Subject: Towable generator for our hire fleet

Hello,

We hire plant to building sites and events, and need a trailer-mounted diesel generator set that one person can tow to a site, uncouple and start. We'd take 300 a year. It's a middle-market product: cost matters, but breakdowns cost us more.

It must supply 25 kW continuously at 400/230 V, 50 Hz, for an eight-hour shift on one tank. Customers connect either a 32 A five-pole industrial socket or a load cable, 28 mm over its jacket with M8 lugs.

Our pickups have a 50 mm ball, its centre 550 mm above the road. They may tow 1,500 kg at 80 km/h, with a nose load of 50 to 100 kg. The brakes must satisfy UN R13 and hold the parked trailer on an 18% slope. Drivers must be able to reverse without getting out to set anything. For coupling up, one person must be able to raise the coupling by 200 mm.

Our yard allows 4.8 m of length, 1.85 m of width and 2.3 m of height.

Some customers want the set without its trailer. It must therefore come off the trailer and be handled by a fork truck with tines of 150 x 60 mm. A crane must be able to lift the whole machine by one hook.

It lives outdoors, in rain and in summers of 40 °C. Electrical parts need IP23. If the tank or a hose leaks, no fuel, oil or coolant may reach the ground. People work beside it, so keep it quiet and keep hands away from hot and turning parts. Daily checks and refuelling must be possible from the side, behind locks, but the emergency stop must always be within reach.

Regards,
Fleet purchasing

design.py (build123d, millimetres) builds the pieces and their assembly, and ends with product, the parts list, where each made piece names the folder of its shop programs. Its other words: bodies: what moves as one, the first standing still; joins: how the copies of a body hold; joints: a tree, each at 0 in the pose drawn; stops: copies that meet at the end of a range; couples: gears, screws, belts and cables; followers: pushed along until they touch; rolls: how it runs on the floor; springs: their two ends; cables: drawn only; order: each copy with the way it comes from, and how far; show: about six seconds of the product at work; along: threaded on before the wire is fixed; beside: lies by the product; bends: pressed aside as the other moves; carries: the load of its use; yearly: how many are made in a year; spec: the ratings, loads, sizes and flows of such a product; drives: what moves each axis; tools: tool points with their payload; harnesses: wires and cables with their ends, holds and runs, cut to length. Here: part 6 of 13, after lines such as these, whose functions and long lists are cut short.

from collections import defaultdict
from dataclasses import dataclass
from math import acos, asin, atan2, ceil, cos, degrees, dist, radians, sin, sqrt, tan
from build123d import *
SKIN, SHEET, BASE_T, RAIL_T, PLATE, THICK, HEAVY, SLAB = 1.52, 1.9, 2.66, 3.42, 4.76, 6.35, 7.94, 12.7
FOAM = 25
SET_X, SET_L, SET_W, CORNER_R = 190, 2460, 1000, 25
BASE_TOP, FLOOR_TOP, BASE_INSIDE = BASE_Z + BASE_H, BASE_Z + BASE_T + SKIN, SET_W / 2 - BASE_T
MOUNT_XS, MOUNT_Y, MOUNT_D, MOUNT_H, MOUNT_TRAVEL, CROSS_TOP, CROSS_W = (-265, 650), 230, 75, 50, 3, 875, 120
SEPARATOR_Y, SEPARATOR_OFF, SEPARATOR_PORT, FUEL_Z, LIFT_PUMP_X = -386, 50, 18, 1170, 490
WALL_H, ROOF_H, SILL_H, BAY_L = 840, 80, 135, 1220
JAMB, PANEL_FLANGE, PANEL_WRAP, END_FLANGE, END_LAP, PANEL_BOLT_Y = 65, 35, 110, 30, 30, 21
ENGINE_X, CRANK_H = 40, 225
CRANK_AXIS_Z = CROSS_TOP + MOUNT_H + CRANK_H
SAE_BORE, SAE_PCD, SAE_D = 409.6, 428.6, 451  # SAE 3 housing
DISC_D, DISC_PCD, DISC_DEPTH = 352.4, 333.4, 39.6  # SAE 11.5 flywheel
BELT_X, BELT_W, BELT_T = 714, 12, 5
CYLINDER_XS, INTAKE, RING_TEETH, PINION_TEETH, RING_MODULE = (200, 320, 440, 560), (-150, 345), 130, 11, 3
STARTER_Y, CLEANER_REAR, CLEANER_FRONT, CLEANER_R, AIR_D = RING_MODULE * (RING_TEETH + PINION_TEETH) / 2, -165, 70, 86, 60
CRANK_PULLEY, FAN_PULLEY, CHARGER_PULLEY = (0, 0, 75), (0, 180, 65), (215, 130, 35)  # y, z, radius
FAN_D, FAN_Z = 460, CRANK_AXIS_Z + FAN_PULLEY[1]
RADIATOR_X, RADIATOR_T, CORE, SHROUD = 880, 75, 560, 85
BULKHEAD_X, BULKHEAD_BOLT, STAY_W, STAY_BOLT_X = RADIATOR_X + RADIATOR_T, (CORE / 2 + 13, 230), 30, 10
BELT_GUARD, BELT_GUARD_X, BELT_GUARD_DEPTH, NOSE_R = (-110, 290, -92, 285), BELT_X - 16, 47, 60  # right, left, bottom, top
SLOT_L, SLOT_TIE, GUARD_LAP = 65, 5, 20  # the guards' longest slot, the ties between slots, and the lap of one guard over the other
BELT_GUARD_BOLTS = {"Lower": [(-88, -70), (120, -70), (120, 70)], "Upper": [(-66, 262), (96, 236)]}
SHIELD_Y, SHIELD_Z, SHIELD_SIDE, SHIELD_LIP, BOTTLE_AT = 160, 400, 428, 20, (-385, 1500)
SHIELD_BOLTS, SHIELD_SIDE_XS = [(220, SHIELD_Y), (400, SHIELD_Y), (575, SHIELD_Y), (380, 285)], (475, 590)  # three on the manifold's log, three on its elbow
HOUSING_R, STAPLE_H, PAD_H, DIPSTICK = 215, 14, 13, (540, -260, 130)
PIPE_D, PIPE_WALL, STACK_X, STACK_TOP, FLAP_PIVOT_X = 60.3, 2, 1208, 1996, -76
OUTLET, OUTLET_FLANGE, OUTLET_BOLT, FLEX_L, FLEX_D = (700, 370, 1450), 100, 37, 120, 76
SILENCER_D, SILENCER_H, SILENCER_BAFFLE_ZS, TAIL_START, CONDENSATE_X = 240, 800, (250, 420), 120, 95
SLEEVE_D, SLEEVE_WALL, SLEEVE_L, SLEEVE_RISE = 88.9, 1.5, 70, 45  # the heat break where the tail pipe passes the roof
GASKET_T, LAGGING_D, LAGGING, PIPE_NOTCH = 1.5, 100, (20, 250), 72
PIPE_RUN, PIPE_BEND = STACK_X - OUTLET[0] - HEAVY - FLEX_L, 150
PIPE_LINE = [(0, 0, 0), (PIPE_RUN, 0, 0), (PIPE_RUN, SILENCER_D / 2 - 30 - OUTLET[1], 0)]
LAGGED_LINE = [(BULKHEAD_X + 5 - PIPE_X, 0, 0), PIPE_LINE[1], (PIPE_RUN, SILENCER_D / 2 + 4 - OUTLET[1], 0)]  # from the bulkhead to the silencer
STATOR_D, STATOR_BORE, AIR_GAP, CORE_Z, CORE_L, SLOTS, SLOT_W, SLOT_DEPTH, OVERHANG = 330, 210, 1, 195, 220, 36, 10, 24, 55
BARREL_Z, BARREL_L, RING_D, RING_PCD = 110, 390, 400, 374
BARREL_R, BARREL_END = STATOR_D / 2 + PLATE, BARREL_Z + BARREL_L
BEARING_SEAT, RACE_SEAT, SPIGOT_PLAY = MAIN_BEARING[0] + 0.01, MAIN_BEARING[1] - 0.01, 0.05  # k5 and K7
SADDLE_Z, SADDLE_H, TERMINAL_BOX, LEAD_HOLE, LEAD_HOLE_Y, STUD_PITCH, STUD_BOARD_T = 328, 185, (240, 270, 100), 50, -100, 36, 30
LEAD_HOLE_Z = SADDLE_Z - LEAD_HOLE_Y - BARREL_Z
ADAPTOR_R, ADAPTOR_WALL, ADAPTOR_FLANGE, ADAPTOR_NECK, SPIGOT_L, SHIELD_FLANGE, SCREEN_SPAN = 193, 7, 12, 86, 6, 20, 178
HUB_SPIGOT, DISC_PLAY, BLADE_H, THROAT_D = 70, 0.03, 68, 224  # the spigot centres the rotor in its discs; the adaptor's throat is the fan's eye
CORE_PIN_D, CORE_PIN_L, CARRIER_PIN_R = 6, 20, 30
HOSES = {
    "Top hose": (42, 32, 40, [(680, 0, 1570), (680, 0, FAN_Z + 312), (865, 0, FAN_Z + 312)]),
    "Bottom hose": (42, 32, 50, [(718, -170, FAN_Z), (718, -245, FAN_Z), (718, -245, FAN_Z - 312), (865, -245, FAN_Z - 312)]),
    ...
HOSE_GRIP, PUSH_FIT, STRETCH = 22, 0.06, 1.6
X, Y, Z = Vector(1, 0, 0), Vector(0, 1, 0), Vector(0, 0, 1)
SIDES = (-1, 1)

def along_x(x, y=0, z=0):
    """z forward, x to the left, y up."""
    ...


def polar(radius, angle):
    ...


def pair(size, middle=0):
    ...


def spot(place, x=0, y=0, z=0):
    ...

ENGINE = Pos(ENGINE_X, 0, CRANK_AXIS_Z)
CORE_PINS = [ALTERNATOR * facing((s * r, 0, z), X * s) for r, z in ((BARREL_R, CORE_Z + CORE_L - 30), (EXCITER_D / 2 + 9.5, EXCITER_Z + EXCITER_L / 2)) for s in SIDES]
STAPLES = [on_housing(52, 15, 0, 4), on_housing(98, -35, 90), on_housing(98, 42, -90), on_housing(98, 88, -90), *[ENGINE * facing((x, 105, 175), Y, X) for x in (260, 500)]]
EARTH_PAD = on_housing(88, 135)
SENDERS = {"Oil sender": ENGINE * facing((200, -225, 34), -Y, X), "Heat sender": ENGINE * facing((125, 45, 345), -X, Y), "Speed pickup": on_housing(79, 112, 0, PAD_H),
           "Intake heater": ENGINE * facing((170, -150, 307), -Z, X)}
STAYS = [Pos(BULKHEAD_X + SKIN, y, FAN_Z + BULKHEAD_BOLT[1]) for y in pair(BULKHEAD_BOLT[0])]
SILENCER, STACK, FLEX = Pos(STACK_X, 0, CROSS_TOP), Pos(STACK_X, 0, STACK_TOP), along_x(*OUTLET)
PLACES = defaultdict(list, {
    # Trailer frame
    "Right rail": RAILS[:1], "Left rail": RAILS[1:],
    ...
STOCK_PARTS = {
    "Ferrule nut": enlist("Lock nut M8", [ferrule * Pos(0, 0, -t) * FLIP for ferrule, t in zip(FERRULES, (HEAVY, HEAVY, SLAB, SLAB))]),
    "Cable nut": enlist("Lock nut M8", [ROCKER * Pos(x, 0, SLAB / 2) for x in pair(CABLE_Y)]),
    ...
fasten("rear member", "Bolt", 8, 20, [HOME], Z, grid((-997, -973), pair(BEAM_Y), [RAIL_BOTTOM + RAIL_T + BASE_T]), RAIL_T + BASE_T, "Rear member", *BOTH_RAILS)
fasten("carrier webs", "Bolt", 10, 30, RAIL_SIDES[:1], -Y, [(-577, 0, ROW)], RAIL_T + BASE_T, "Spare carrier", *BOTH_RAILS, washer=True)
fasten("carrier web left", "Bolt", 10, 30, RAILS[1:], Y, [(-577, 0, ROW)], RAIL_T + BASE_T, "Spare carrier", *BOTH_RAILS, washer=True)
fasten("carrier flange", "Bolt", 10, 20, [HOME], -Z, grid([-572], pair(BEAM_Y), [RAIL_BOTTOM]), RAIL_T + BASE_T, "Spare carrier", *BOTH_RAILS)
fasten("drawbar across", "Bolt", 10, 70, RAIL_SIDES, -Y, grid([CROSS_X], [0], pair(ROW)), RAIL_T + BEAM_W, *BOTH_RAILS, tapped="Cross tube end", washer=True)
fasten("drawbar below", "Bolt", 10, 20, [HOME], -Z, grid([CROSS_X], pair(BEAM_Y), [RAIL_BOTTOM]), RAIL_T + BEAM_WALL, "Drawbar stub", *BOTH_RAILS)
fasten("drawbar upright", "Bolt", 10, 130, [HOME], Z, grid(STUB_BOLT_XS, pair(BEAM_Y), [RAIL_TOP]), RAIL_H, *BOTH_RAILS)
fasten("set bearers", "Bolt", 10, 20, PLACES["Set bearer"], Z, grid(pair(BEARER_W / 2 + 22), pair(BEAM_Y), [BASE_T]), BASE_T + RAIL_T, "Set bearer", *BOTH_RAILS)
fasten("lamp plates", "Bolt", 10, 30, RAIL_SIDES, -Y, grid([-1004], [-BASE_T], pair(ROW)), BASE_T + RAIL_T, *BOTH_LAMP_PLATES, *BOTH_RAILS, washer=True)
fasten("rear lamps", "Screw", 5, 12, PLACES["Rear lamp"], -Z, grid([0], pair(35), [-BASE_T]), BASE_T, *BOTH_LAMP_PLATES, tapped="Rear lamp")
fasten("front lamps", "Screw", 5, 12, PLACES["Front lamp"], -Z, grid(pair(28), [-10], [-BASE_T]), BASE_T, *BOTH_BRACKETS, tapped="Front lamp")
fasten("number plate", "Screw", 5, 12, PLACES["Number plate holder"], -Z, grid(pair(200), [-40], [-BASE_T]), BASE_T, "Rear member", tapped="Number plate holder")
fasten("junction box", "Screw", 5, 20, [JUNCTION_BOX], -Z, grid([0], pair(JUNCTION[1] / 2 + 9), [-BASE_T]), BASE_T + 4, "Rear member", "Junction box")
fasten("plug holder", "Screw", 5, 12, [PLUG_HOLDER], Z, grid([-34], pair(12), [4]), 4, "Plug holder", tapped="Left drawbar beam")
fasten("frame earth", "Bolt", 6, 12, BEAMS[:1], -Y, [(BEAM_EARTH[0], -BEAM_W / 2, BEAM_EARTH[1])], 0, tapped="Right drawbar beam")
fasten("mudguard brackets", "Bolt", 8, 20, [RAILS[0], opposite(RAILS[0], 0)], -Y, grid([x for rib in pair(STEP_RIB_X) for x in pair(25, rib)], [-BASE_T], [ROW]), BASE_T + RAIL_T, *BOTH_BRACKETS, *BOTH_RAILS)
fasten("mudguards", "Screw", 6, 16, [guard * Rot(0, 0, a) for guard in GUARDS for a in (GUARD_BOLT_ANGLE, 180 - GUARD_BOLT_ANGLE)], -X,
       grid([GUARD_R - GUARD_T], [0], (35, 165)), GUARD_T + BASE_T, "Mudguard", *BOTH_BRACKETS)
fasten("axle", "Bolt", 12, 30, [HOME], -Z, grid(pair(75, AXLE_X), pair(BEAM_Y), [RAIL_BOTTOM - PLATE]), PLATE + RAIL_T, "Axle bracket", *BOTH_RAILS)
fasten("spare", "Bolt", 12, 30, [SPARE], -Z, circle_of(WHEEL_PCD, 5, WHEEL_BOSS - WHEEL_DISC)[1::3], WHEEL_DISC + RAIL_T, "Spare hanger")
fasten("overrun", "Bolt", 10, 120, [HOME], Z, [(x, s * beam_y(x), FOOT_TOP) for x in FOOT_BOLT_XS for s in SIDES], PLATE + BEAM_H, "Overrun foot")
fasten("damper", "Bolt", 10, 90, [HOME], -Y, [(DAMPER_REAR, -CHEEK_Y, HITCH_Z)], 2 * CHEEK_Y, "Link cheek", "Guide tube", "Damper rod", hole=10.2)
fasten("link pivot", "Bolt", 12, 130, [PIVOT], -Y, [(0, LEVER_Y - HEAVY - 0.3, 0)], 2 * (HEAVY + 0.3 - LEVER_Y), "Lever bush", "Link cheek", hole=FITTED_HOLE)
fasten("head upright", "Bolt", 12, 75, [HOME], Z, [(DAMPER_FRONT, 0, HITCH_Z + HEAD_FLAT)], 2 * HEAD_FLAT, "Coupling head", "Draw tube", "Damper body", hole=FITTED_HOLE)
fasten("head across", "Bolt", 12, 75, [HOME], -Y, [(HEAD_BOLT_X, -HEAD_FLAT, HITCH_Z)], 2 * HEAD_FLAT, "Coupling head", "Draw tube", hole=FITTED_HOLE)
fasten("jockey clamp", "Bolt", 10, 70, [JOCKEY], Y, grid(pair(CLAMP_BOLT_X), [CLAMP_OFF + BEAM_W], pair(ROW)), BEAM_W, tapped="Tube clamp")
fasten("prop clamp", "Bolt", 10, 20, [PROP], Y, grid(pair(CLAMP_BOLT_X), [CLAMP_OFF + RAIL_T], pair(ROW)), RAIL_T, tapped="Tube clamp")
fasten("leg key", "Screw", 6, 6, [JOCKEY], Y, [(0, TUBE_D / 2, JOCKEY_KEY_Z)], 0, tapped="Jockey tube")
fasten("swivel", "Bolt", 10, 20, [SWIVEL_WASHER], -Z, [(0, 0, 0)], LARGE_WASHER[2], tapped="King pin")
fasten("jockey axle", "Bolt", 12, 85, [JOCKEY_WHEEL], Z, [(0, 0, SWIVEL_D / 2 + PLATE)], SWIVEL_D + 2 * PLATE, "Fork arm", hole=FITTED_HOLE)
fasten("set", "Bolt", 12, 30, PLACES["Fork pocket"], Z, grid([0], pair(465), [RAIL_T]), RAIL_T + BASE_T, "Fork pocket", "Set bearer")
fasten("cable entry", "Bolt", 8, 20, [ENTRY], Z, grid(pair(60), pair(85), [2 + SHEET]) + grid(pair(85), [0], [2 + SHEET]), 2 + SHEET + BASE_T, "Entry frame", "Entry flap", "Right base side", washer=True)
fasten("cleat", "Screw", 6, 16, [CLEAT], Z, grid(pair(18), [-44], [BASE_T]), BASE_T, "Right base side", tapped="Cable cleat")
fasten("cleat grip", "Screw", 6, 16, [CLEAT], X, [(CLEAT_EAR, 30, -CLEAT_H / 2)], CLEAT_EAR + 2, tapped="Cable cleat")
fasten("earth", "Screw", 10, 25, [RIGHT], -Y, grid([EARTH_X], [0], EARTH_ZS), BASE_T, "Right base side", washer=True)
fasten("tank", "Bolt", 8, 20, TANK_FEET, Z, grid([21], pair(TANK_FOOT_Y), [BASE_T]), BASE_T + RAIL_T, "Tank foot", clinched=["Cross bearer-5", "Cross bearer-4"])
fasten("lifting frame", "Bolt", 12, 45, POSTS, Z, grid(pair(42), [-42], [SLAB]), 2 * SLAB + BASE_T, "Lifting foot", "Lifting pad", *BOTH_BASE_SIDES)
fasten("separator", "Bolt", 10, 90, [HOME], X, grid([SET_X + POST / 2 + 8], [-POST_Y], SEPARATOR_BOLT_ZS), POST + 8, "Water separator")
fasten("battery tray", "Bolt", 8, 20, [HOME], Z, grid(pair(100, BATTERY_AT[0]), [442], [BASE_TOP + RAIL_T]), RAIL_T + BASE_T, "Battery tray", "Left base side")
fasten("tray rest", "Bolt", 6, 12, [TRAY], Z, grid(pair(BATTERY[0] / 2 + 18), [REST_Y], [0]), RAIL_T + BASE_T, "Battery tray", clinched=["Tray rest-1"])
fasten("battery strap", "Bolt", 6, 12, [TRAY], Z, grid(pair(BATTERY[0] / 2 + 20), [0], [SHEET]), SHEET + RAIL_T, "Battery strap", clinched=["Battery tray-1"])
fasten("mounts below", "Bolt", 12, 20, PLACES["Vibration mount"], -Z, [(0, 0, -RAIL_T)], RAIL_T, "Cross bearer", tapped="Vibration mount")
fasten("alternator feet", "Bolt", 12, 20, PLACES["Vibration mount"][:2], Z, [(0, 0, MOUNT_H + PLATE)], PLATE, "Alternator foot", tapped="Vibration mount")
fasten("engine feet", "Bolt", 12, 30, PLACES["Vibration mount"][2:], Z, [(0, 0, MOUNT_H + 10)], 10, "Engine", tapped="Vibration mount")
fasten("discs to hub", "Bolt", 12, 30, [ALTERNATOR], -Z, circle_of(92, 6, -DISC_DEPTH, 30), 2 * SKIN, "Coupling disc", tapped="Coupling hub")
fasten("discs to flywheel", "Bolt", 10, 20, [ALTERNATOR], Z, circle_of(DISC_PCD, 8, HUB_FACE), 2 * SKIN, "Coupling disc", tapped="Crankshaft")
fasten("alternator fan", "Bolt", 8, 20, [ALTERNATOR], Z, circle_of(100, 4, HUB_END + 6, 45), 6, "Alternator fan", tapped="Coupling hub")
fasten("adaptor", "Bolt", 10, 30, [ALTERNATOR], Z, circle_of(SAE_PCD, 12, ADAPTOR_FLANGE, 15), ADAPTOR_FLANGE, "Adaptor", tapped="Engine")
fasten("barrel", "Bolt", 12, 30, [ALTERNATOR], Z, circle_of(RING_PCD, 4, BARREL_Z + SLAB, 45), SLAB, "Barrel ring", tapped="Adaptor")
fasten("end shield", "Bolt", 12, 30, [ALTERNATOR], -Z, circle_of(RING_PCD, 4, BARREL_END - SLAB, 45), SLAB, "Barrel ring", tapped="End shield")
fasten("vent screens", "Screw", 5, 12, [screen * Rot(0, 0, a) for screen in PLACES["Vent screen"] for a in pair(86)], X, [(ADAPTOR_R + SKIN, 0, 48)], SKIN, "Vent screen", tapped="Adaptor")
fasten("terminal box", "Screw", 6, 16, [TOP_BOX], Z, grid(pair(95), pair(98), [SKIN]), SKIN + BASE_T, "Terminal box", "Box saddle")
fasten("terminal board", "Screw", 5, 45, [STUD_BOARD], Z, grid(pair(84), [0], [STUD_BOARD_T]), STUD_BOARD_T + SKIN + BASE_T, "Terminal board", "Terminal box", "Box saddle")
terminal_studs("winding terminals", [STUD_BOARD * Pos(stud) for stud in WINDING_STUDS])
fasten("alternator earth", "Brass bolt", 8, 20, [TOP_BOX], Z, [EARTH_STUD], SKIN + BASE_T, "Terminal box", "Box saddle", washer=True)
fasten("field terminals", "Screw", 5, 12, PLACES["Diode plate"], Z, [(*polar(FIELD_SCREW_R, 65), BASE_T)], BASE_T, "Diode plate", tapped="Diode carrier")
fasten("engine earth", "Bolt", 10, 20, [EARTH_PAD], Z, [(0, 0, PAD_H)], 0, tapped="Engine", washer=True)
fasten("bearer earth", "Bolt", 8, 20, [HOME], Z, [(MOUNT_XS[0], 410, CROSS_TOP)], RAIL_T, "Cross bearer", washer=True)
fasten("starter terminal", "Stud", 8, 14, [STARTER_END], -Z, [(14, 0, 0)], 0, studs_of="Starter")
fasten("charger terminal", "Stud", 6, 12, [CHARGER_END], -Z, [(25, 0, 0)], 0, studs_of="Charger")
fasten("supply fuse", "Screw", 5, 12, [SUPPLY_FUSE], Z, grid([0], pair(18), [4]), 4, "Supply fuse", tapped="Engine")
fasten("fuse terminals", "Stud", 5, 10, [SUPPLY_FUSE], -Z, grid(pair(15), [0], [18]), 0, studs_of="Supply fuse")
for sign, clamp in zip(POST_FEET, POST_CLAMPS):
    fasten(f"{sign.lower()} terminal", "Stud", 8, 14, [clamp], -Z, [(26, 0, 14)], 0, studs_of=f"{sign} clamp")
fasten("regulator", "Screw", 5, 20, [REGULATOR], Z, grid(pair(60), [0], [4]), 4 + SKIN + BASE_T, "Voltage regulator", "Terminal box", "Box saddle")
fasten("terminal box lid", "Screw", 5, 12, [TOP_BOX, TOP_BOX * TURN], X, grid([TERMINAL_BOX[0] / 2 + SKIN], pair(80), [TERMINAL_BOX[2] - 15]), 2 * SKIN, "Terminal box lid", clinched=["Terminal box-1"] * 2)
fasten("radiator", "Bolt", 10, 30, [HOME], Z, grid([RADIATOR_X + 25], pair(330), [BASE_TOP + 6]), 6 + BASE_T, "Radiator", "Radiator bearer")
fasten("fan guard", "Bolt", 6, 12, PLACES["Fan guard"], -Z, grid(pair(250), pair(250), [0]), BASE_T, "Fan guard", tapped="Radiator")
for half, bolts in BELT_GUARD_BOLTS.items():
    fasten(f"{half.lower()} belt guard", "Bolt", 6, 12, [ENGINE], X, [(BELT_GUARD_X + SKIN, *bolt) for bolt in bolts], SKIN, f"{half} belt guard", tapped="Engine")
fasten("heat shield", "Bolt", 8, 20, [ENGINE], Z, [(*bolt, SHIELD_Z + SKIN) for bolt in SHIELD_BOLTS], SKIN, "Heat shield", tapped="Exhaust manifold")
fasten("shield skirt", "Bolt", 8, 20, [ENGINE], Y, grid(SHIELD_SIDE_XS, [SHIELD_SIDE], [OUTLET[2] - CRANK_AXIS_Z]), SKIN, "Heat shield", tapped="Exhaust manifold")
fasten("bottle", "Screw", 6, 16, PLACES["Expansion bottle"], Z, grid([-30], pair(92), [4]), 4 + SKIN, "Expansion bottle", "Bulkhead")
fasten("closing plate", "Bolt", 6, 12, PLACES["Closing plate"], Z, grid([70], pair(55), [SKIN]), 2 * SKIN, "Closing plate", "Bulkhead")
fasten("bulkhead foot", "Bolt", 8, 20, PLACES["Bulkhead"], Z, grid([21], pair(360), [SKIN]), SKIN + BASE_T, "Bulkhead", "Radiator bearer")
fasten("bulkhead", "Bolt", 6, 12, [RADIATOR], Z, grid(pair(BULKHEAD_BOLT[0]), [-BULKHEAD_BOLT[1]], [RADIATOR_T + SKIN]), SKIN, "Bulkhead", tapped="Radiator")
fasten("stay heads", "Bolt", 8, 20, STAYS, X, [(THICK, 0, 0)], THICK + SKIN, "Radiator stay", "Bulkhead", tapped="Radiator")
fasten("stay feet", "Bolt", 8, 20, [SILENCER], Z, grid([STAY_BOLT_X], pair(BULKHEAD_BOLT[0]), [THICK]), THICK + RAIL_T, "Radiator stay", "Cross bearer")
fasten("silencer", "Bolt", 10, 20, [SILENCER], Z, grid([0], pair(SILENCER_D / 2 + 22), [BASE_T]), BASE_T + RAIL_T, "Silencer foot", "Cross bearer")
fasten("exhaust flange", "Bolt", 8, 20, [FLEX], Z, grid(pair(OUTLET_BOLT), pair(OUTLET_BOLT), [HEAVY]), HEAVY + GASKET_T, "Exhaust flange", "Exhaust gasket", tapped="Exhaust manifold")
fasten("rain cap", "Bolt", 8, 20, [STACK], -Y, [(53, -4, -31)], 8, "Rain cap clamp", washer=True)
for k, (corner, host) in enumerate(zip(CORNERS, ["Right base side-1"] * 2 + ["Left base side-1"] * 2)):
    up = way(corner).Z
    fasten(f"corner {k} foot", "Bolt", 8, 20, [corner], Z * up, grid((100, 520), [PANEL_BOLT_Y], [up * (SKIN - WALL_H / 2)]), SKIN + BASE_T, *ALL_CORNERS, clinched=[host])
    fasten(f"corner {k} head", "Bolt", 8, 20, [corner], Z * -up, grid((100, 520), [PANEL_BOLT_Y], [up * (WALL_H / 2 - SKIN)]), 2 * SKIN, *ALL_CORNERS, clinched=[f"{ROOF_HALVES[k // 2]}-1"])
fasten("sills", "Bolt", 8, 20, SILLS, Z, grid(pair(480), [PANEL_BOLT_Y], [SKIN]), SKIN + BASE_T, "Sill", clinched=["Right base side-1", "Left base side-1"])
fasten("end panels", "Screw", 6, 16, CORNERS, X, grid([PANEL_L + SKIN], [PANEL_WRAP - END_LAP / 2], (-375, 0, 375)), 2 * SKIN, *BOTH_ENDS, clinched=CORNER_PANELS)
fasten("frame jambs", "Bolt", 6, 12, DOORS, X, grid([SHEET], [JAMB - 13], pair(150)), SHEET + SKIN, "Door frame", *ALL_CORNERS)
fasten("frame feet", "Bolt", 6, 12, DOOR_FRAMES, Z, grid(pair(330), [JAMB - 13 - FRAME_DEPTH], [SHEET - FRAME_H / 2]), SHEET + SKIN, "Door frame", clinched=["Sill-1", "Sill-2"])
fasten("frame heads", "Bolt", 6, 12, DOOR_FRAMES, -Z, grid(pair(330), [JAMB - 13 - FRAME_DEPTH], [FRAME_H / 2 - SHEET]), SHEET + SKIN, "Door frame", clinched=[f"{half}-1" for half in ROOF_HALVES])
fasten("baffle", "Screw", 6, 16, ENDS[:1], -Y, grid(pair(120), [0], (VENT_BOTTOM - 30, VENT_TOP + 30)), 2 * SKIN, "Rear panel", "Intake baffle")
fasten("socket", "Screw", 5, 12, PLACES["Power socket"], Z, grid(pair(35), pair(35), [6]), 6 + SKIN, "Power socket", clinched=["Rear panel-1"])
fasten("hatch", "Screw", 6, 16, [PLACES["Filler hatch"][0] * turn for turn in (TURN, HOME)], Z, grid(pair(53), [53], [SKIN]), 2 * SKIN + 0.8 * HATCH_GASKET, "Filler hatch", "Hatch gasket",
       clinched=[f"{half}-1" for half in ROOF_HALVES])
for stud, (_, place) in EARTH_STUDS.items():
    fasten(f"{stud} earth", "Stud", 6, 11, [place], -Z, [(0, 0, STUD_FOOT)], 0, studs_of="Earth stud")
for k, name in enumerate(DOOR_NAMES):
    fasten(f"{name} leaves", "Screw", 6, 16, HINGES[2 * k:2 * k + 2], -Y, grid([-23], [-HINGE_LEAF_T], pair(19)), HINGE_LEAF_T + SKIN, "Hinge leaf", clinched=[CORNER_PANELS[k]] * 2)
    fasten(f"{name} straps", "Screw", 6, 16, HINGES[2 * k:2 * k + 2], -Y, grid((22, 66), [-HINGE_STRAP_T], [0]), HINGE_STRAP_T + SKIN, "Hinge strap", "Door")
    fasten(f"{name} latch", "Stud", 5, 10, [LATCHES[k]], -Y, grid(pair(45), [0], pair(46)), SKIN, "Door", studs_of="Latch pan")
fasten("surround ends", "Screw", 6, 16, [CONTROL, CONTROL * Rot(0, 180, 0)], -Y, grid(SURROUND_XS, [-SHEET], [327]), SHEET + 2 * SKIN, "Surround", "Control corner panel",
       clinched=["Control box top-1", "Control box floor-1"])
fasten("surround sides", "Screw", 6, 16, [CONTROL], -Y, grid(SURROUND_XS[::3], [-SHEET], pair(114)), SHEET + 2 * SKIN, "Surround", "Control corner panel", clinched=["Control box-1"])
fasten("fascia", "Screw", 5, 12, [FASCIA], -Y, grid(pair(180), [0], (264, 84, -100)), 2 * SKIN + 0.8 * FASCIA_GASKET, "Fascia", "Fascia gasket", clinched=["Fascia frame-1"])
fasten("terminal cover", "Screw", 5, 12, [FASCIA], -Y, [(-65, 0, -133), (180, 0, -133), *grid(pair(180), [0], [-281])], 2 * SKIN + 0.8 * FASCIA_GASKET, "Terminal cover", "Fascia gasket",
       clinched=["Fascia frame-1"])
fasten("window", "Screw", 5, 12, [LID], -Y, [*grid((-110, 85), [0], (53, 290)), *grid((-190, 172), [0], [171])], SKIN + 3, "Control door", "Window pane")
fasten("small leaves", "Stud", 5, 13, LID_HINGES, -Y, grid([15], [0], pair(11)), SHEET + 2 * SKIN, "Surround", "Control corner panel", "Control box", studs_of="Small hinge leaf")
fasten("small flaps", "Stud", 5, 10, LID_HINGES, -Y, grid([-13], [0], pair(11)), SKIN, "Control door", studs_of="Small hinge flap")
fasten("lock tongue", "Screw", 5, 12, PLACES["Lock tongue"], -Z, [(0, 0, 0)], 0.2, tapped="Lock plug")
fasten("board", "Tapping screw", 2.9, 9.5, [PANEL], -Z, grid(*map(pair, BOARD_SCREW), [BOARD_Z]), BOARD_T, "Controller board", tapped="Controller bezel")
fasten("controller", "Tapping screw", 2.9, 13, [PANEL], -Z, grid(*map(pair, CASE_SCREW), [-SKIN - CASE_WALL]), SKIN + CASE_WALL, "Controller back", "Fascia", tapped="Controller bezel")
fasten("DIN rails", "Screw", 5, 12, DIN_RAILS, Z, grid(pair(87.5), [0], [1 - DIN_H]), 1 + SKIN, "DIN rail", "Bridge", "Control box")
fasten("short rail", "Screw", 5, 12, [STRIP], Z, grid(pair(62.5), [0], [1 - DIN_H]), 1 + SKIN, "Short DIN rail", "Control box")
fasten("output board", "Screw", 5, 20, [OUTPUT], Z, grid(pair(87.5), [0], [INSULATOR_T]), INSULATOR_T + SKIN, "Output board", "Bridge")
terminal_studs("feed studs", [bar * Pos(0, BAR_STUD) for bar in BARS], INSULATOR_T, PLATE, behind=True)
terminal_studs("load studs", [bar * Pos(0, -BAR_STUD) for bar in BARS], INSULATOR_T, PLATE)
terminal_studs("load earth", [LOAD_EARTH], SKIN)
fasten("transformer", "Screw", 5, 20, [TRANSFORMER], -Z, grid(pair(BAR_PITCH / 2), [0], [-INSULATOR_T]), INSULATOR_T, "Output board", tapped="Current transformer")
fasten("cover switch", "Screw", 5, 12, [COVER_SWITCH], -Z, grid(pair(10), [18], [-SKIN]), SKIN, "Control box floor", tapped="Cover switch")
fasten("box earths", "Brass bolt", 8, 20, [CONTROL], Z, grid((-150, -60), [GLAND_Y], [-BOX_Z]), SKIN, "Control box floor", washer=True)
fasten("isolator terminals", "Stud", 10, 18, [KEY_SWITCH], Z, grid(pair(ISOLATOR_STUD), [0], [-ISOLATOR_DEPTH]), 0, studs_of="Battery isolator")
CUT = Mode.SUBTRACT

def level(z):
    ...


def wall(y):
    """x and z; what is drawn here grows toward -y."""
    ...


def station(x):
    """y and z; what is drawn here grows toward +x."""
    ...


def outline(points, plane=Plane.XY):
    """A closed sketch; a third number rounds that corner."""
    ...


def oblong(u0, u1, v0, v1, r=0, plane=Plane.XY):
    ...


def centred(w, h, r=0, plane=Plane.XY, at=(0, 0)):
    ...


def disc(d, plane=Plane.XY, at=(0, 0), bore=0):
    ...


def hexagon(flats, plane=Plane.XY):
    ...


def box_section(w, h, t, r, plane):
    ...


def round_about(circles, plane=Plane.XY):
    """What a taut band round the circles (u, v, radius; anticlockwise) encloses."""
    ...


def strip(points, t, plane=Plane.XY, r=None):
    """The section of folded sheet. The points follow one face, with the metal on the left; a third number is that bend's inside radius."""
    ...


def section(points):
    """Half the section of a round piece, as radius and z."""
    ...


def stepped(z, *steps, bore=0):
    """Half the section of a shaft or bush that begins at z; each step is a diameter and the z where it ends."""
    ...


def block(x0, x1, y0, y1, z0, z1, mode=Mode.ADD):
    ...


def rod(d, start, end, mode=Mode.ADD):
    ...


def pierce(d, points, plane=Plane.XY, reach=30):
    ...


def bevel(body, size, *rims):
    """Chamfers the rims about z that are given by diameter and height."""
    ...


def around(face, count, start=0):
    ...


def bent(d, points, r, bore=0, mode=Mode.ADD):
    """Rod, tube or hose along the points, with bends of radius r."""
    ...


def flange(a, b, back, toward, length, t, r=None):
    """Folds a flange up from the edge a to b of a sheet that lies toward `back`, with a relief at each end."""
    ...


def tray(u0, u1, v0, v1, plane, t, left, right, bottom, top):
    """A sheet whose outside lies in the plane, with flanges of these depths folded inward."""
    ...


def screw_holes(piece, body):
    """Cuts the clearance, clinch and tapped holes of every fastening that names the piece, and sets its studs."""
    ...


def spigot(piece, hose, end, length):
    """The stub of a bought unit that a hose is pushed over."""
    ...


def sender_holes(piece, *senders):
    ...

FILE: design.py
def make_engine():
    rear, front, foot_x, pump_z = 120, 660, MOUNT_XS[1] - ENGINE_X, FAN_PULLEY[1]
    with BuildPart() as p:
        revolve(along_x(0) * section([(SAE_BORE / 2, 0), (SAE_D / 2, 0), (SAE_D / 2, 30), (HOUSING_R, 40), (HOUSING_R, rear, 14), (0, rear), (0, 100), (SAE_BORE / 2, 100)]), Axis.X)  # flywheel housing
        extrude(outline([(s * y, z, r) for s in (1, -1) for y, z, r in [(140, -110, 0), (140, 95, 30), (105, 150, 30), (105, 300, 0)][::s]], station(rear)), front - rear)  # block
        extrude(oblong(rear + 5, front, -110, 110, 12, level(300)), 90)  # head
        extrude(outline([(-115, -110), (-115, -250, 15), (115, -250, 15), (115, -110)], station(rear + 40)), 450)  # sump
        extrude(round_about([(0, 0, 100), (0, pump_z, 70), (-110, 120, 55)], station(front)), 15)  # timing case
        extrude(round_about([(0, 0, NOSE_R), (0, pump_z, NOSE_R)], station(front)), BELT_X - 12 - front)  # seal housing and coolant pump
        extrude([disc(16, station(front), bolt) for bolts in BELT_GUARD_BOLTS.values() for bolt in bolts], BELT_GUARD_X - front)
        extrude(disc(56, level(390), (HOSES["Top hose"][3][0][0] - ENGINE_X, 0)), 22)  # thermostat housing
        extrude([disc(118, level(130), (x, 52)) for x in CYLINDER_XS], 170)  # cylinder jackets
        extrude([disc(18, level(390), (x, -95)) for x in CYLINDER_XS], 50)  # injectors
        rod(6, (CYLINDER_XS[0], -95, 435), (CYLINDER_XS[-1], -95, 435))  # leak-off line
        extrude([disc(36, wall(-105), (x, 250)) for x in CYLINDER_XS[:3]], -4, mode=CUT)  # core plugs
        extrude(oblong(rear + 25, front - 35, -156, 156, 16, level(-118)), 18)  # sump rail
        extrude([Pos(x, y) * hexagon(10, level(-100)) for x in range(170, 560, 60) for y in pair(148)], 5)
        extrude([outline([(s * 140, -100), (s * 154, -100), (s * 140, 55)], station(x)) for s, xs in zip(SIDES, ((256, 316), (376, 436, 556))) for x in xs], 8)  # ribs
        for x in (rear + 5, front - 56):  # lifting eyes
            extrude(round_about([(60, 385, 22), (60, 450, 22)], station(x)) - disc(24, station(x), (60, 450)), 6)
        revolve(along_x(0, STARTER_Y) * stepped(64, (56, 108), (104, rear)), Axis((0, STARTER_Y, 0), X))  # starter's pocket
        rod(SAE_BORE, (0, 0, 0), (100, 0, 0), CUT)
        rod(44, (69, STARTER_Y, 0), (rear, STARTER_Y, 0), CUT)
        bent(10, [(DIPSTICK[0], -130, -70), (*DIPSTICK[:2], -20), DIPSTICK], 40)  # dipstick's tube
        for s in SIDES:
            extrude(outline([(s * 130, -40), (s * 130, -110), (s * 175, -CRANK_H), (s * 270, -CRANK_H), (s * 270, 10 - CRANK_H), (s * 195, 10 - CRANK_H, 8), (s * 150, -40)],
                            station(foot_x - 36)), 72)  # foot
        for staple in STAPLES:  # the loom is tied to these
            extrude(ENGINE.inverse() * staple * strip([(9, -8), (9, STAPLE_H), (-9, STAPLE_H), (-9, -8)], 3, wall(0), 1), 4, both=True)
        for pad in (EARTH_PAD, SENDERS["Speed pickup"] * Pos(0, 0, -PAD_H)):
            extrude(ENGINE.inverse() * pad * disc(28, level(PAD_H)), -PAD_H - 4)
        sender_holes("Engine", "Heat sender", "Speed pickup")
        rod(70.2, (0, 0, 0), (BELT_X, 0, 0), CUT)
        rod(20.2, (front, 0, pump_z), (BELT_X, 0, pump_z), CUT)
        for hose, length in (("Top hose", 10), ("Bottom hose", 120), ("Oil drain hose", 14), ("Coolant drain hose", 12)):
            spigot("Engine", hose, 0, length)
        screw_holes("Engine", p)
        add([rocker_cover(), intake_manifold(), Pos(*DIPSTICK) * dipstick()])
    return p.part


def rocker_cover():
    with BuildPart() as p:
        extrude(oblong(135, 600, -75, 90, 25, level(390)), 70)
        fillet(p.edges().group_by(Axis.Z)[-1], 20)
        extrude([oblong(175, 470, *pair(3, y), 2, level(460)) for y in (-30, 45)], 4)
        extrude([Pos(x, 8) * hexagon(17, level(460)) for x in CYLINDER_XS[:3]], 10)
        rod(50, (520, 0, 455), (520, 0, 475))  # oil filler
        extrude(Pos(520, 0) * hexagon(58, level(475)), 14)
    return p.part


def dipstick():
    with BuildPart() as p:
        extrude(disc(14), 14)
        extrude(disc(36, wall(3), (0, 30), 24), 6)
    return p.part


def make_exhaust_manifold():
    x, y, z = Vector(OUTLET) - ENGINE.position - X * GASKET_T
    elbow = [(380, SHIELD_Y, 340), (380, y, z), (x, y, z)]
    with BuildPart() as p:
        extrude(centred(72, 72, 22, station(165), (SHIELD_Y, 340)), 430)
        extrude([centred(60, 48, 10, wall(150), (port, 340)) for port in CYLINDER_XS], 40)
        for bolt, height in zip(SHIELD_BOLTS, (26, 26, 26, 62)):
            extrude(disc(20, level(SHIELD_Z), bolt), -height)
        extrude([disc(20, wall(SHIELD_SIDE - SKIN), (boss, z)) for boss in SHIELD_SIDE_XS], 32)
        bent(PIPE_D, elbow, 80)
        extrude(centred(OUTLET_FLANGE, OUTLET_FLANGE, 13, station(x), (y, z)), -16)
        extrude(centred(60, 60, 16, station(171), (SHIELD_Y, 340)), 418, mode=CUT)
        extrude([centred(46, 34, 5, wall(150), (port, 340)) for port in CYLINDER_XS], 40, mode=CUT)
        bent(PIPE_D - 8, elbow, 80, mode=CUT)
        screw_holes("Exhaust manifold", p)
    return p.part


def make_air_cleaner():
    """Air comes in at the top, whirls round the element and leaves along the axis."""
    r, inlet = CLEANER_R, 20
    with BuildPart() as p:
        revolve(section([(0, CLEANER_REAR), (r, CLEANER_REAR), (r, CLEANER_FRONT, 15), (AIR_D / 2, CLEANER_FRONT), (AIR_D / 2, 100), (0, 100)]), Axis.Z)
        extrude([disc(2 * r + 6, level(z)) for z in (-90, -70, -50, -30)], 5)  # ribs
        rod(AIR_D, (0, 0, inlet), (0, 125, inlet))
        rod(28, (0, 0, CLEANER_REAR + 45), (-80, -85, CLEANER_REAR + 45))  # dust valve
        extrude(outline([(-20, -225), (30, -195), (30, -70), (-20, -70)], level(45)), 8)  # bracket
        extrude(disc(2 * HOUSING_R, level(40), -Vector(INTAKE)), 20, mode=CUT)
        revolve(section([(0, CLEANER_REAR), (r - 3, CLEANER_REAR), (r - 3, CLEANER_FRONT - 3, 12), (AIR_D / 2 - 3, CLEANER_FRONT - 3), (AIR_D / 2 - 3, 100), (0, 100)]), Axis.Z, mode=CUT)
        rod(AIR_D - 6, (0, 0, inlet), (0, 125, inlet), CUT)
        add([air_hose(), *[Pos(0, 0, z) * Rot(0, 0, 90) * make_hose_clip(AIR_D + 8) for z in (82, 123)]])
    return p.part


def make_cleaner_cover():
    """Three clips hold it, and it presses the element home. It is shallow, to come off in front of the terminal box."""
    r, rear, mouth = CLEANER_R, CLEANER_REAR - 8, CLEANER_REAR + 10
    with BuildPart() as p:
        revolve(section([(0, rear), (60, rear, 3), (60, rear + 5), (r + 5, rear + 5, 6), (r + 5, mouth), (0, mouth)]), Axis.Z)
        extrude(around(oblong(r + 3, r + 10, -7, 7, 2, level(CLEANER_REAR)), 3, 50), 12)
        rod(2 * r, (0, 0, CLEANER_REAR), (0, 0, mouth), CUT)
    return p.part


def make_air_element():
    with BuildPart() as p:
        extrude(disc(120, level(CLEANER_REAR), bore=74), CLEANER_FRONT - CLEANER_REAR - 3)
    return p.part


def air_hose():
    r = AIR_D / 2
    with BuildPart() as p:
        revolve(section([(r, 75), (r + 4, 75), (r + 4, 98), (r + 11, 107, 5), (r + 4, 116), (r + 4, 139), (r, 139)]), Axis.Z)
    return p.part


def intake_manifold():
    y, z = INTAKE
    with BuildPart() as p:
        extrude(oblong(y - 38, -110, z - 38, z + 38, 14, station(145)), 455)
        extrude([oblong(y - 41, -110, z - 41, z + 41, 14, station(x + 52)) for x in CYLINDER_XS[:3]], 16)
        extrude([Pos(x + 60, 0, z + dz) * hexagon(13, wall(y - 41)) for x in CYLINDER_XS[:3] for dz in pair(18)], 5)
        rod(AIR_D, (115, y, z), (145, y, z))
        extrude(oblong(y - 32, -116, z - 24, z + 32, 8, station(151)), 443, mode=CUT)
        rod(AIR_D - 14, (115, y, z), (152, y, z), CUT)
        extrude([centred(40, 34, 8, wall(-110), (x, z)) for x in CYLINDER_XS], 8, mode=CUT)
        sender_holes("Engine", "Intake heater")
    return p.part


def make_lift_pump():
    """The camshaft works its diaphragm; with its line to the fuel filter's head."""
    x, y, z = LIFT_PUMP_X - ENGINE_X, -185, FUEL_Z - CRANK_AXIS_Z
    with BuildPart() as p:
        revolve(Pos(x, y, z) * stepped(-38, (44, -20), (70, -12), (56, 22)), Axis((x, y, 0), Z))
        extrude(centred(44, 30, 8, wall(-140), (x, z - 26)), 35)
        bent(8, [(x, y, z + 10), (590, y, z + 10), (590, -255, z + 80), (590, -255, 284), (590, -220, 284)], 20)
        spigot("Lift pump", "Feed hose", 1, 16)
    return p.part


def make_injection_pump():
    """With its stop solenoid, governor actuator, drive, the line from the fuel filter and the four pressure lines."""
    outlets = [(350 + 40 * k, -210) for k in range(4)]
    with BuildPart() as p:
        extrude(oblong(-225, -140, 62, 190, 12, station(300)), 230)
        extrude(oblong(325, 495, 115, 170, 8, wall(-225)), 4)  # tappet cover
        extrude([Pos(x, 0, 142) * hexagon(10, wall(-229)) for x in (340, 480)], 4)
        extrude([Pos(*outlet) * hexagon(19, level(180)) for outlet in outlets], 32)  # delivery valves
        rod(70, (230, -182, 130), (300, -182, 130))
        rod(38, (170, -182, 140), (230, -182, 140))
        rod(44, (530, -163, 105), (660, -163, 105))
        for (start, y), x in zip(outlets, CYLINDER_XS):
            bent(6, [(start, y, 205), (start, y, 235), (min(x, 530), y, 330), (x, y, 425), (x, -104, 425)], 18)
        bent(8, [(515, -170, 185), (515, -170, 284), (560, -170, 284)], 20)
        spigot("Injection pump", "Return hose", 1, 15)
    return p.part


def filter_blank(x, y, top, d, height, seat):
    with BuildPart() as p:
        extrude(disc(d, level(top), (x, y)), -height)
        fillet(p.edges().group_by(Axis.Z)[0], 12)
        extrude(oblong(x - 30, x + 30, y - 30, seat, 8, level(top)), 28)
    return p.part


def make_oil_filter():
    with BuildPart() as p:
        add(filter_blank(200, -195, 20, 93, 110, -140))
        sender_holes("Oil filter", "Oil sender")
    return p.part


def make_fuel_filter():
    return filter_blank(590, -190, 270, 78, 130, -105)


def toothed(teeth):
    """The outline of the starter's pinion or ring gear; straight flanks"""
    r = RING_MODULE * teeth / 2
    root, tip = r - 1.25 * RING_MODULE, r + RING_MODULE
    return outline([polar(radius, 360 * (k + part) / teeth) for k in range(teeth) for radius, part in ((root, -0.33), (tip, -0.1), (tip, 0.1), (root, 0.33))])


def make_starter():
    with BuildPart() as p:
        revolve(along_x(120, STARTER_Y) * section([(0, -14), (17, -14), (17, 0), (50, 0), (50, 50), (46, 50), (46, 230, 10), (0, 230)]), Axis((0, STARTER_Y, 0), X))
        extrude(along_x(92, STARTER_Y) * toothed(PINION_TEETH), 14)  # pinion, withdrawn
        rod(56, (160, 200, 68), (280, 200, 68))  # solenoid
        bent(8, [(275, 186, 62), (296, 186, 62), (296, 186, 30)], 8)  # its strap to the motor
        screw_holes("Starter", p)
    return p.part


def make_charger():
    y, z, _ = CHARGER_PULLEY
    with BuildPart() as p:
        revolve(along_x(BELT_X - 12, y, z) * section([(0, -135), (55, -135, 12), (55, -95), (63, -95), (63, 0, 15), (0, 0)]), Axis((0, y, z), X))
        block(620, 655, 140, y, z - 75, z - 45)
        extrude([along_x(BELT_X - 100, y, z) * slot for slot in around(oblong(58, 66, -4, 4), 16)], 30, mode=CUT)  # vents
        rod(17.2, (BELT_X - 50, y, z), (BELT_X, y, z), CUT)
        screw_holes("Charger", p)
    return p.part


def pulley_steps(radius, at=0):
    rim = 2 * (radius + BELT_T)
    return (rim, at - BELT_W / 2), (2 * radius, at + BELT_W / 2), (rim, at + BELT_W / 2 + 4)


def make_crankshaft():
    with BuildPart() as p:
        revolve(stepped(25, (380, 88), (90, 99.8), (70, BELT_X - BELT_W / 2 - 4), *pulley_steps(CRANK_PULLEY[2], BELT_X)), Axis.Z)
        extrude(level(70) * toothed(RING_TEETH), 18)  # the speed pickup counts these
        extrude(disc(DISC_D), DISC_DEPTH, mode=CUT)
        extrude(disc(200), 60, mode=CUT)
        screw_holes("Crankshaft", p)
    return p.part


def make_cooling_fan():
    """A pusher: turning clockwise as seen from the radiator, its blades lead with their engine-side edges."""
    blades, hub, pitch, middle = 7, 150, 28, 90
    with BuildPart() as p:
        revolve(stepped(-50, (20, -11.8), *pulley_steps(FAN_PULLEY[2]), (50, middle - 24), (hub, middle + 24)), Axis.Z)
        blade = outline([(hub / 2 - 20, -32), (FAN_D / 2 - 3, -52, 25), (FAN_D / 2 - 3, 52, 25), (hub / 2 - 20, 32)], Plane(Pos(0, 0, middle) * Rot(pitch, 0, 0)))
        extrude(around(blade, blades), 1.5, both=True)
    return p.part


def make_charger_pulley():
    with BuildPart() as p:
        revolve(stepped(-48, (17, -11.8), *pulley_steps(CHARGER_PULLEY[2]), (24, 20)), Axis.Z)
    return p.part


def make_fan_belt():
    pulleys = [CRANK_PULLEY, CHARGER_PULLEY, FAN_PULLEY]
    with BuildPart() as p:
        extrude(round_about([(y, z, r + BELT_T) for y, z, r in pulleys]), BELT_W / 2 - 0.2, both=True)
        extrude(round_about(pulleys), BELT_W, both=True, mode=CUT)
    return p.part


def slot_row(start, end, v, width, plane=Plane.XY):
    """Equal slots from start to end, with ties between them."""
    count = ceil((end - start + SLOT_TIE) / (SLOT_L + SLOT_TIE))
    step = (end - start + SLOT_TIE) / count
    return [oblong(start + k * step, start + (k + 1) * step - SLOT_TIE, *pair(width / 2, v), 0, plane) for k in range(count)]

def make_belt_guard(half):
    """The halves meet at the charger's axis; the fan draws air through their slots."""
    (right, left, bottom, top), (charger_y, seam, _), depth, upper = BELT_GUARD, CHARGER_PULLEY, BELT_GUARD_DEPTH, half == "Upper"
    low, high = (seam + 0.5, top) if upper else (bottom, seam - 0.5)
    back, middle = station(BELT_GUARD_X), BELT_GUARD_X + depth / 2 + 2
    with BuildPart() as p:
        tray(-left, -right, low, high, Plane((BELT_GUARD_X, 0, 0), x_dir=-Y, z_dir=-X), SKIN, depth, depth, depth * (not upper), depth * upper)
        extrude([round_about([(0, 0, NOSE_R + 2), (0, FAN_PULLEY[1], NOSE_R + 2)], back), disc(122, back, (charger_y, seam))], SKIN, mode=CUT)
        extrude([centred(28, 8, 3, wall(0), (middle, z)) for z in range(round(low) + 20, round(high) - 15, 12)], left, both=True, mode=CUT)
        extrude([centred(28, 8, 3, level(top if upper else bottom), (middle, y)) for y in range(right + 20 if upper else 90, left - 15, 12)], 2 * SKIN, both=True, mode=CUT)
        rows = [z for z in range(round(low) + 14, round(high) - 12, 9) if abs(z - seam) > 68]
        extrude([face for z in rows for face in slot_row(135, left - 12, z, 6, back)], SKIN, mode=CUT)
        screw_holes(f"{half} belt guard", p)
    return p.part


def make_heat_shield():
    """Folded down at its free edges and bolted in two planes: its first mode, about 130 Hz, lies above the firing and its harmonic."""
    rear, step, front, inner, waist, top, r = 190, 330, 620, 125, 215, SHIELD_Z + SKIN, 2
    relief = r + SKIN
    with BuildPart() as p:
        extrude(outline([(rear, inner, 5), (front, inner), (front, SHIELD_SIDE), (step, SHIELD_SIDE), (step, waist), (rear, waist)], level(SHIELD_Z)), SKIN)
        flange((rear + relief, waist, top), (step - 30, waist, top), -Y, -Z, 60, SKIN, r)
        flange((step, waist + 10, top), (step, SHIELD_SIDE - relief, top), X, -Z, SHIELD_LIP + 5, SKIN, r)
        flange((front, inner + relief, top), (front, SHIELD_SIDE - relief, top), -X, -Z, SHIELD_LIP, SKIN, r)
        flange((step + relief, SHIELD_SIDE, top), (front - relief, SHIELD_SIDE, top), -Y, -Z, 122, SKIN, r)
        screw_holes("Heat shield", p)
    return p.part


def make_expansion_bottle():
    with BuildPart() as p:
        extrude(centred(110, 160, 14), RADIATOR_T)
        fillet(p.edges().group_by(Axis.Z)[-1], 10)
        extrude(centred(26, 206, 8, at=(-30, 0)), 4)
        rod(34, (32, 70, RADIATOR_T / 2), (32, 98, RADIATOR_T / 2))  # cap
        spigot("Expansion bottle", "Overflow hose", 1, 10)
        screw_holes("Expansion bottle", p)
    return p.part


def make_radiator():
    half, foot = CORE / 2, BASE_TOP - FAN_Z
    with BuildPart() as p:
        extrude(centred(CORE, CORE, 0, level(8)), RADIATOR_T - 16)
        extrude([centred(9, CORE - 10, at=(14 * k, 0)) for k in range(-19, 20)], RADIATOR_T, mode=CUT)  # air ways between the tubes
        for s in SIDES:
            extrude(oblong(s * half, s * (half + 65), 0, RADIATOR_T, 10, station(0)), half + 5, both=True)  # tank
            block(s * half, s * (half + 26), foot, half + 20, 0, RADIATOR_T)  # side frame
            block(s * half, s * (half + 70), foot, foot + 6, 0, 50)
        extrude(box_section(CORE + 6, CORE + 6, 3, 20, level(10)), -SHROUD - 10)  # shroud
        extrude(centred(CORE + 6, CORE + 6, 20, level(-SHROUD)) - disc(FAN_D + 20, level(-SHROUD)), 14)
        extrude(disc(FAN_D + 26, level(-SHROUD), bore=FAN_D + 20), 55)  # fan ring
        rod(55, (0, half + 60, RADIATOR_T / 2), (0, half + 90, RADIATOR_T / 2))  # pressure cap
        for hose, end in (("Top hose", 1), ("Bottom hose", 1), ("Overflow hose", 0)):
            spigot("Radiator", hose, end, 20)
        extrude([oblong(s * (half + 3), s * (half + 62), 3, RADIATOR_T - 3, 7, station(0)) for s in SIDES], half - 3, both=True, mode=CUT)
        extrude([centred(3, RADIATOR_T - 24, 0, wall(0), (14 * k + 7, RADIATOR_T / 2)) for k in range(-19, 19)], half + 4, both=True, mode=CUT)  # the coolant falls through these tubes
        rod(44, (0, half + 50, RADIATOR_T / 2), (0, half + 87, RADIATOR_T / 2), CUT)
        screw_holes("Radiator", p)
    return p.part


def make_fan_guard():
    """Slots of 8 keep a finger 27 from the blades. It is open where the belt guard covers it."""
    size, slot, pitch, hub, r = CORE - 20, 8, 11, 30, FAN_D / 2 + 12
    side, top = BELT_GUARD[0] + GUARD_LAP, BELT_GUARD[3] - FAN_PULLEY[1] - GUARD_LAP
    rows = [(y, sqrt(r ** 2 - y ** 2)) for y in range(-19 * pitch, 22 * pitch, pitch)]
    with BuildPart() as p:
        extrude(centred(size, size, 15), BASE_T)
        extrude(oblong(side, size, -size, top, 15) & disc(2 * r), BASE_T, mode=CUT)
        block(-hub, hub, -size, 0, 0, BASE_T, CUT)  # it is lowered over the fan's spacer
        extrude([face for y, reach in rows for face in slot_row(-reach, reach if y > top + pitch else side - 12, y, slot)], BASE_T, mode=CUT)
        screw_holes("Fan guard", p)
    return p.part


def make_bulkhead():
    side, foot, head, height = SET_W / 2 - SKIN - FOAM - 1, SET_W / 2 - PANEL_FLANGE - 4, SET_W / 2 - JAMB - 6, WALL_H + ROOF_H - SKIN - FOAM - 1
    half = [(foot, 0), (foot, 14), (side, 14), (side, WALL_H - 14), (head, WALL_H - 14), (head, height)]
    with BuildPart() as p:
        extrude(outline([(s * y, z) for s in (1, -1) for y, z in half[::s]], station(0)), SKIN)
        flange((0, -foot, 0), (0, foot, 0), Z, X, PANEL_FLANGE, SKIN)
        flange((0, -head, height), (0, head, height), -Z, X, 20, SKIN)
        extrude(centred(CORE, CORE, 10, station(0), (0, FAN_Z - BASE_TOP)), SKIN, mode=CUT)
        extrude(oblong(OUTLET[1] - PIPE_NOTCH / 2, SET_W, *pair(PIPE_NOTCH / 2, OUTLET[2] - BASE_TOP), PIPE_NOTCH / 2, station(0)), SKIN, mode=CUT)
        screw_holes("Bulkhead", p)
    return p.part


def make_radiator_stay():
    """A pair braces the radiator's top to the silencer's bearer."""
    x, _, z = SILENCER.position - STAYS[0].position
    with BuildPart() as p:
        extrude(strip([(0, 15), (0, -32), (x - 30, z), (x + STAY_BOLT_X + 15, z)], THICK, wall(0)), STAY_W / 2, both=True)
        screw_holes("Radiator stay", p)
    return p.part


def make_closing_plate():
    """It shuts the bulkhead's notch beside the exhaust pipe."""
    with BuildPart() as p:
        extrude(oblong(0, 100, -70, 70, 5), SKIN)
        pierce(PIPE_NOTCH, [(0, 0)])
        screw_holes("Closing plate", p)
    return p.part


def make_hose(name):
    outside, bore, r, line = HOSES[name]
    with BuildPart() as p:
        bent(outside, [Vector(point) - Vector(line[0]) for point in line], r, bore - PUSH_FIT)
    return p.part


def make_hose_clip(d):
    with BuildPart() as p:
        extrude(disc(d + 1.6), 9)
        rod(7, (d / 2 + 3.5, -7, 4.5), (d / 2 + 3.5, 9, 4.5))
        extrude(disc(d - 0.4), 9, mode=CUT)
    return p.part


def make_silencer_foot():
    with BuildPart() as p:
        extrude(disc(SILENCER_D + 10), BASE_T)
        extrude(centred(70, SILENCER_D + 80, 10), BASE_T)
        pierce(18, [(CONDENSATE_X, 0)])
        screw_holes("Silencer foot", p)
    return p.part


def make_silencer_shell():
    inlet = OUTLET[2] - CROSS_TOP - BASE_T
    with BuildPart() as p:
        extrude(disc(SILENCER_D, bore=SILENCER_D - 2 * SKIN), SILENCER_H - BASE_T)
        rod(PIPE_D + 0.2, (0, 0, inlet), (0, SILENCER_D, inlet), CUT)
    return p.part


def make_stack_sleeve():
    """It hangs round the tail pipe from its lid, and its air gap keeps the pipe's heat from the roof's collar."""
    with BuildPart() as p:
        extrude(disc(SLEEVE_D, bore=SLEEVE_D - 2 * SLEEVE_WALL), -SLEEVE_L)
    return p.part


def make_sleeve_lid():
    with BuildPart() as p:
        extrude(disc(SLEEVE_D, bore=PIPE_D + 0.2), SKIN)
    return p.part


def make_silencer_top():
    with BuildPart() as p:
        extrude(disc(SILENCER_D + 6, bore=PIPE_D + 0.2), SHEET)
    return p.part


def make_silencer_baffle():
    with BuildPart() as p:
        extrude(disc(SILENCER_D - 2 * SKIN - 0.2, bore=PIPE_D + 0.2), SKIN)
        pierce(16, [polar(r, a) for r in (60, 92) for a in range(-80, 81, 20)])
    return p.part


def make_tail_pipe():
    with BuildPart() as p:
        extrude(disc(PIPE_D, bore=PIPE_D - 2 * PIPE_WALL), CROSS_TOP + TAIL_START - STACK_TOP)
    return p.part


def exhaust_joint_blank(name, t):
    with BuildPart() as p:
        extrude(centred(OUTLET_FLANGE, OUTLET_FLANGE, 13), t)
        pierce(PIPE_D - 2 * PIPE_WALL, [(0, 0)])
        screw_holes(name, p)
    return p.part


def make_exhaust_flange():
    return exhaust_joint_blank("Exhaust flange", HEAVY)


def make_exhaust_gasket():
    """It has the thickness that the flange's bolts leave of its 2"""
    return exhaust_joint_blank("Exhaust gasket", GASKET_T)


def make_exhaust_lagging():
    """From the flange to the silencer; it is squeezed to a neck where it passes the bulkhead"""
    start, end = LAGGING[0] - HEAVY - FLEX_L, LAGGING[1] - HEAVY - FLEX_L
    with BuildPart() as p:
        extrude(disc(LAGGING_D, station(start)), end - start)
        fillet(p.edges().filter_by(GeomType.CIRCLE), 6)
        rod(PIPE_NOTCH - 1, (end, 0, 0), LAGGED_LINE[0])
        revolve(along_x(0) * stepped(start, (FLEX_D, 4), (PIPE_D - PUSH_FIT, LAGGED_LINE[0][0])), Axis.X, mode=CUT)
        bent(LAGGING_D, LAGGED_LINE, PIPE_BEND, PIPE_D - PUSH_FIT)
    return p.part


def make_exhaust_bellows():
    """Twenty folds in two plies of 0.25, which give 6 each way to the engine's shake and the pipe's growth; drawn as the tube that envelops them"""
    with BuildPart() as p:
        extrude(disc(FLEX_D, bore=PIPE_D - 2 * PIPE_WALL), FLEX_L)
    return p.part


def make_bellows_collar():
    with BuildPart() as p:
        extrude(disc(FLEX_D, bore=PIPE_D + 0.2), BASE_T)
    return p.part


def make_exhaust_pipe():
    with BuildPart() as p:
        bent(PIPE_D, PIPE_LINE, PIPE_BEND, PIPE_D - 2 * PIPE_WALL)
    return p.part


def make_rain_cap_clamp():
    top, bottom = -17, -46
    with BuildPart() as p:
        extrude(disc(PIPE_D + 5, level(bottom)), top - bottom)
        extrude(oblong(0, 72, bottom + 1, top - 1, 3, wall(4)), 8)
        extrude(outline([(0, bottom), (0, top - 4), (-48, top - 4), (FLAP_PIVOT_X + 2, 14, 8), (FLAP_PIVOT_X - 13, -2, 8), (-56, bottom)], wall(4.7)), 3)
        rod(6, (FLAP_PIVOT_X, -2, 0), (FLAP_PIVOT_X, 2, 0))
        rod(10, (FLAP_PIVOT_X, -3.7, 0), (FLAP_PIVOT_X, -1.7, 0))
        extrude(disc(PIPE_D), bottom, mode=CUT)
        block(0, 80, -1.5, 1.5, bottom, 0, CUT)
        screw_holes("Rain cap clamp", p)
    return p.part


def make_rain_flap():
    weight = (-125, 5)
    with BuildPart() as p:
        extrude(disc(PIPE_D + 12), 2)
        extrude(outline([(-28, 1), (2, 1), (8, 11), (18, 11), (18, 20, 3), (weight[0], weight[1] + 27), (weight[0] + 5, weight[1] - 26), (FLAP_PIVOT_X + 6, -10, 6), (-58, 6), (-34, 8)], wall(1.5)), 3)
        extrude(disc(54, wall(1.5), weight), 3)
        pierce(6.2, [(FLAP_PIVOT_X, 0)], wall(0))
    return p.part


# ================================================================ alternator


def adaptor_windows():
    """The cooling air leaves by these."""
    return [revolve(window, Axis.Z, 42, mode=Mode.PRIVATE) for window in around(oblong(ADAPTOR_R - 2 * ADAPTOR_WALL, ADAPTOR_R + 5, 24, 72, 0, Plane.XZ), 6, -21)]


def adaptor_skin():
    """The faces that stay as cast, outside and inside, from the engine rearward."""
    inside = ADAPTOR_R - ADAPTOR_WALL
    return ([(ADAPTOR_R, ADAPTOR_FLANGE, 3), (ADAPTOR_R, ADAPTOR_NECK, 3)],
            [(inside + 1.5, 0), (inside - 0.5, ADAPTOR_NECK - 10, 6), (inside - 10, ADAPTOR_NECK - 2, 6), (inside - 10.5, BARREL_Z - 8, 3)])


def make_adaptor():
    (outside, inside), spigot_r, seat = adaptor_skin(), SAE_BORE / 2 - SPIGOT_PLAY, STATOR_D / 2 - SPIGOT_PLAY
    with BuildPart() as p:
        revolve(section([(spigot_r - 8, 0), (spigot_r - 8, -SPIGOT_L), (spigot_r, -SPIGOT_L), (spigot_r, 0), (SAE_D / 2, 0), (SAE_D / 2, ADAPTOR_FLANGE), *outside, (RING_D / 2, ADAPTOR_NECK),
                         (RING_D / 2, BARREL_Z), (seat, BARREL_Z), (seat, BARREL_Z + SPIGOT_L), (seat - 7, BARREL_Z + SPIGOT_L),
                         (seat - 7, BARREL_Z), (THROAT_D / 2, BARREL_Z), (THROAT_D / 2, BARREL_Z - 8), *inside[::-1]]), Axis.Z)
        bevel(p, 1, (2 * spigot_r, -SPIGOT_L), (2 * seat, BARREL_Z + SPIGOT_L))
        add(adaptor_windows(), mode=CUT)
        screw_holes("Adaptor", p)
    return p.part


def make_vent_screen():
    r, span = ADAPTOR_R, SCREEN_SPAN
    with BuildPart() as p:
        revolve(Rot(0, 0, -span / 2) * oblong(r, r + SKIN, 20, 78, 0, Plane.XZ), Axis.Z, span)
        extrude([Rot(0, 0, window + a) * centred(42, 9, 4, station(r - 5), (0, z)) for window in (-60, 0, 60) for a in (-14, 0, 14) for z in (30, 42, 54, 66)], 10, mode=CUT)
        screw_holes("Vent screen", p)
    return p.part


def barrel_blank(t=PLATE):
    with BuildPart() as p:
        extrude(disc(2 * BARREL_R, bore=2 * (BARREL_R - t)), BARREL_L)
    return p.part


def make_barrel():
    with BuildPart() as p:
        add(barrel_blank())
        pierce(LEAD_HOLE, [(0, LEAD_HOLE_Z)], wall(BARREL_R))  # the leads come up here
        pin_holes("Barrel", CORE_PINS[:2])
    return p.part


def pin_holes(piece, pins):
    for pin in pins:
        seat = PLACES[piece][0].inverse() * pin
        rod(CORE_PIN_D, spot(seat, z=3), spot(seat, z=-CORE_PIN_L), CUT)


def make_core_pin():
    """It keeps a core from turning when its warm housing lets go, or in a short circuit."""
    with BuildPart() as p:
        extrude(disc(CORE_PIN_D + PUSH_FIT, bore=3.6), -CORE_PIN_L)
    return p.part


def make_barrel_ring():
    with BuildPart() as p:
        extrude(disc(RING_D, bore=2 * BARREL_R + 0.2), SLAB)
        screw_holes("Barrel ring", p)
    return p.part
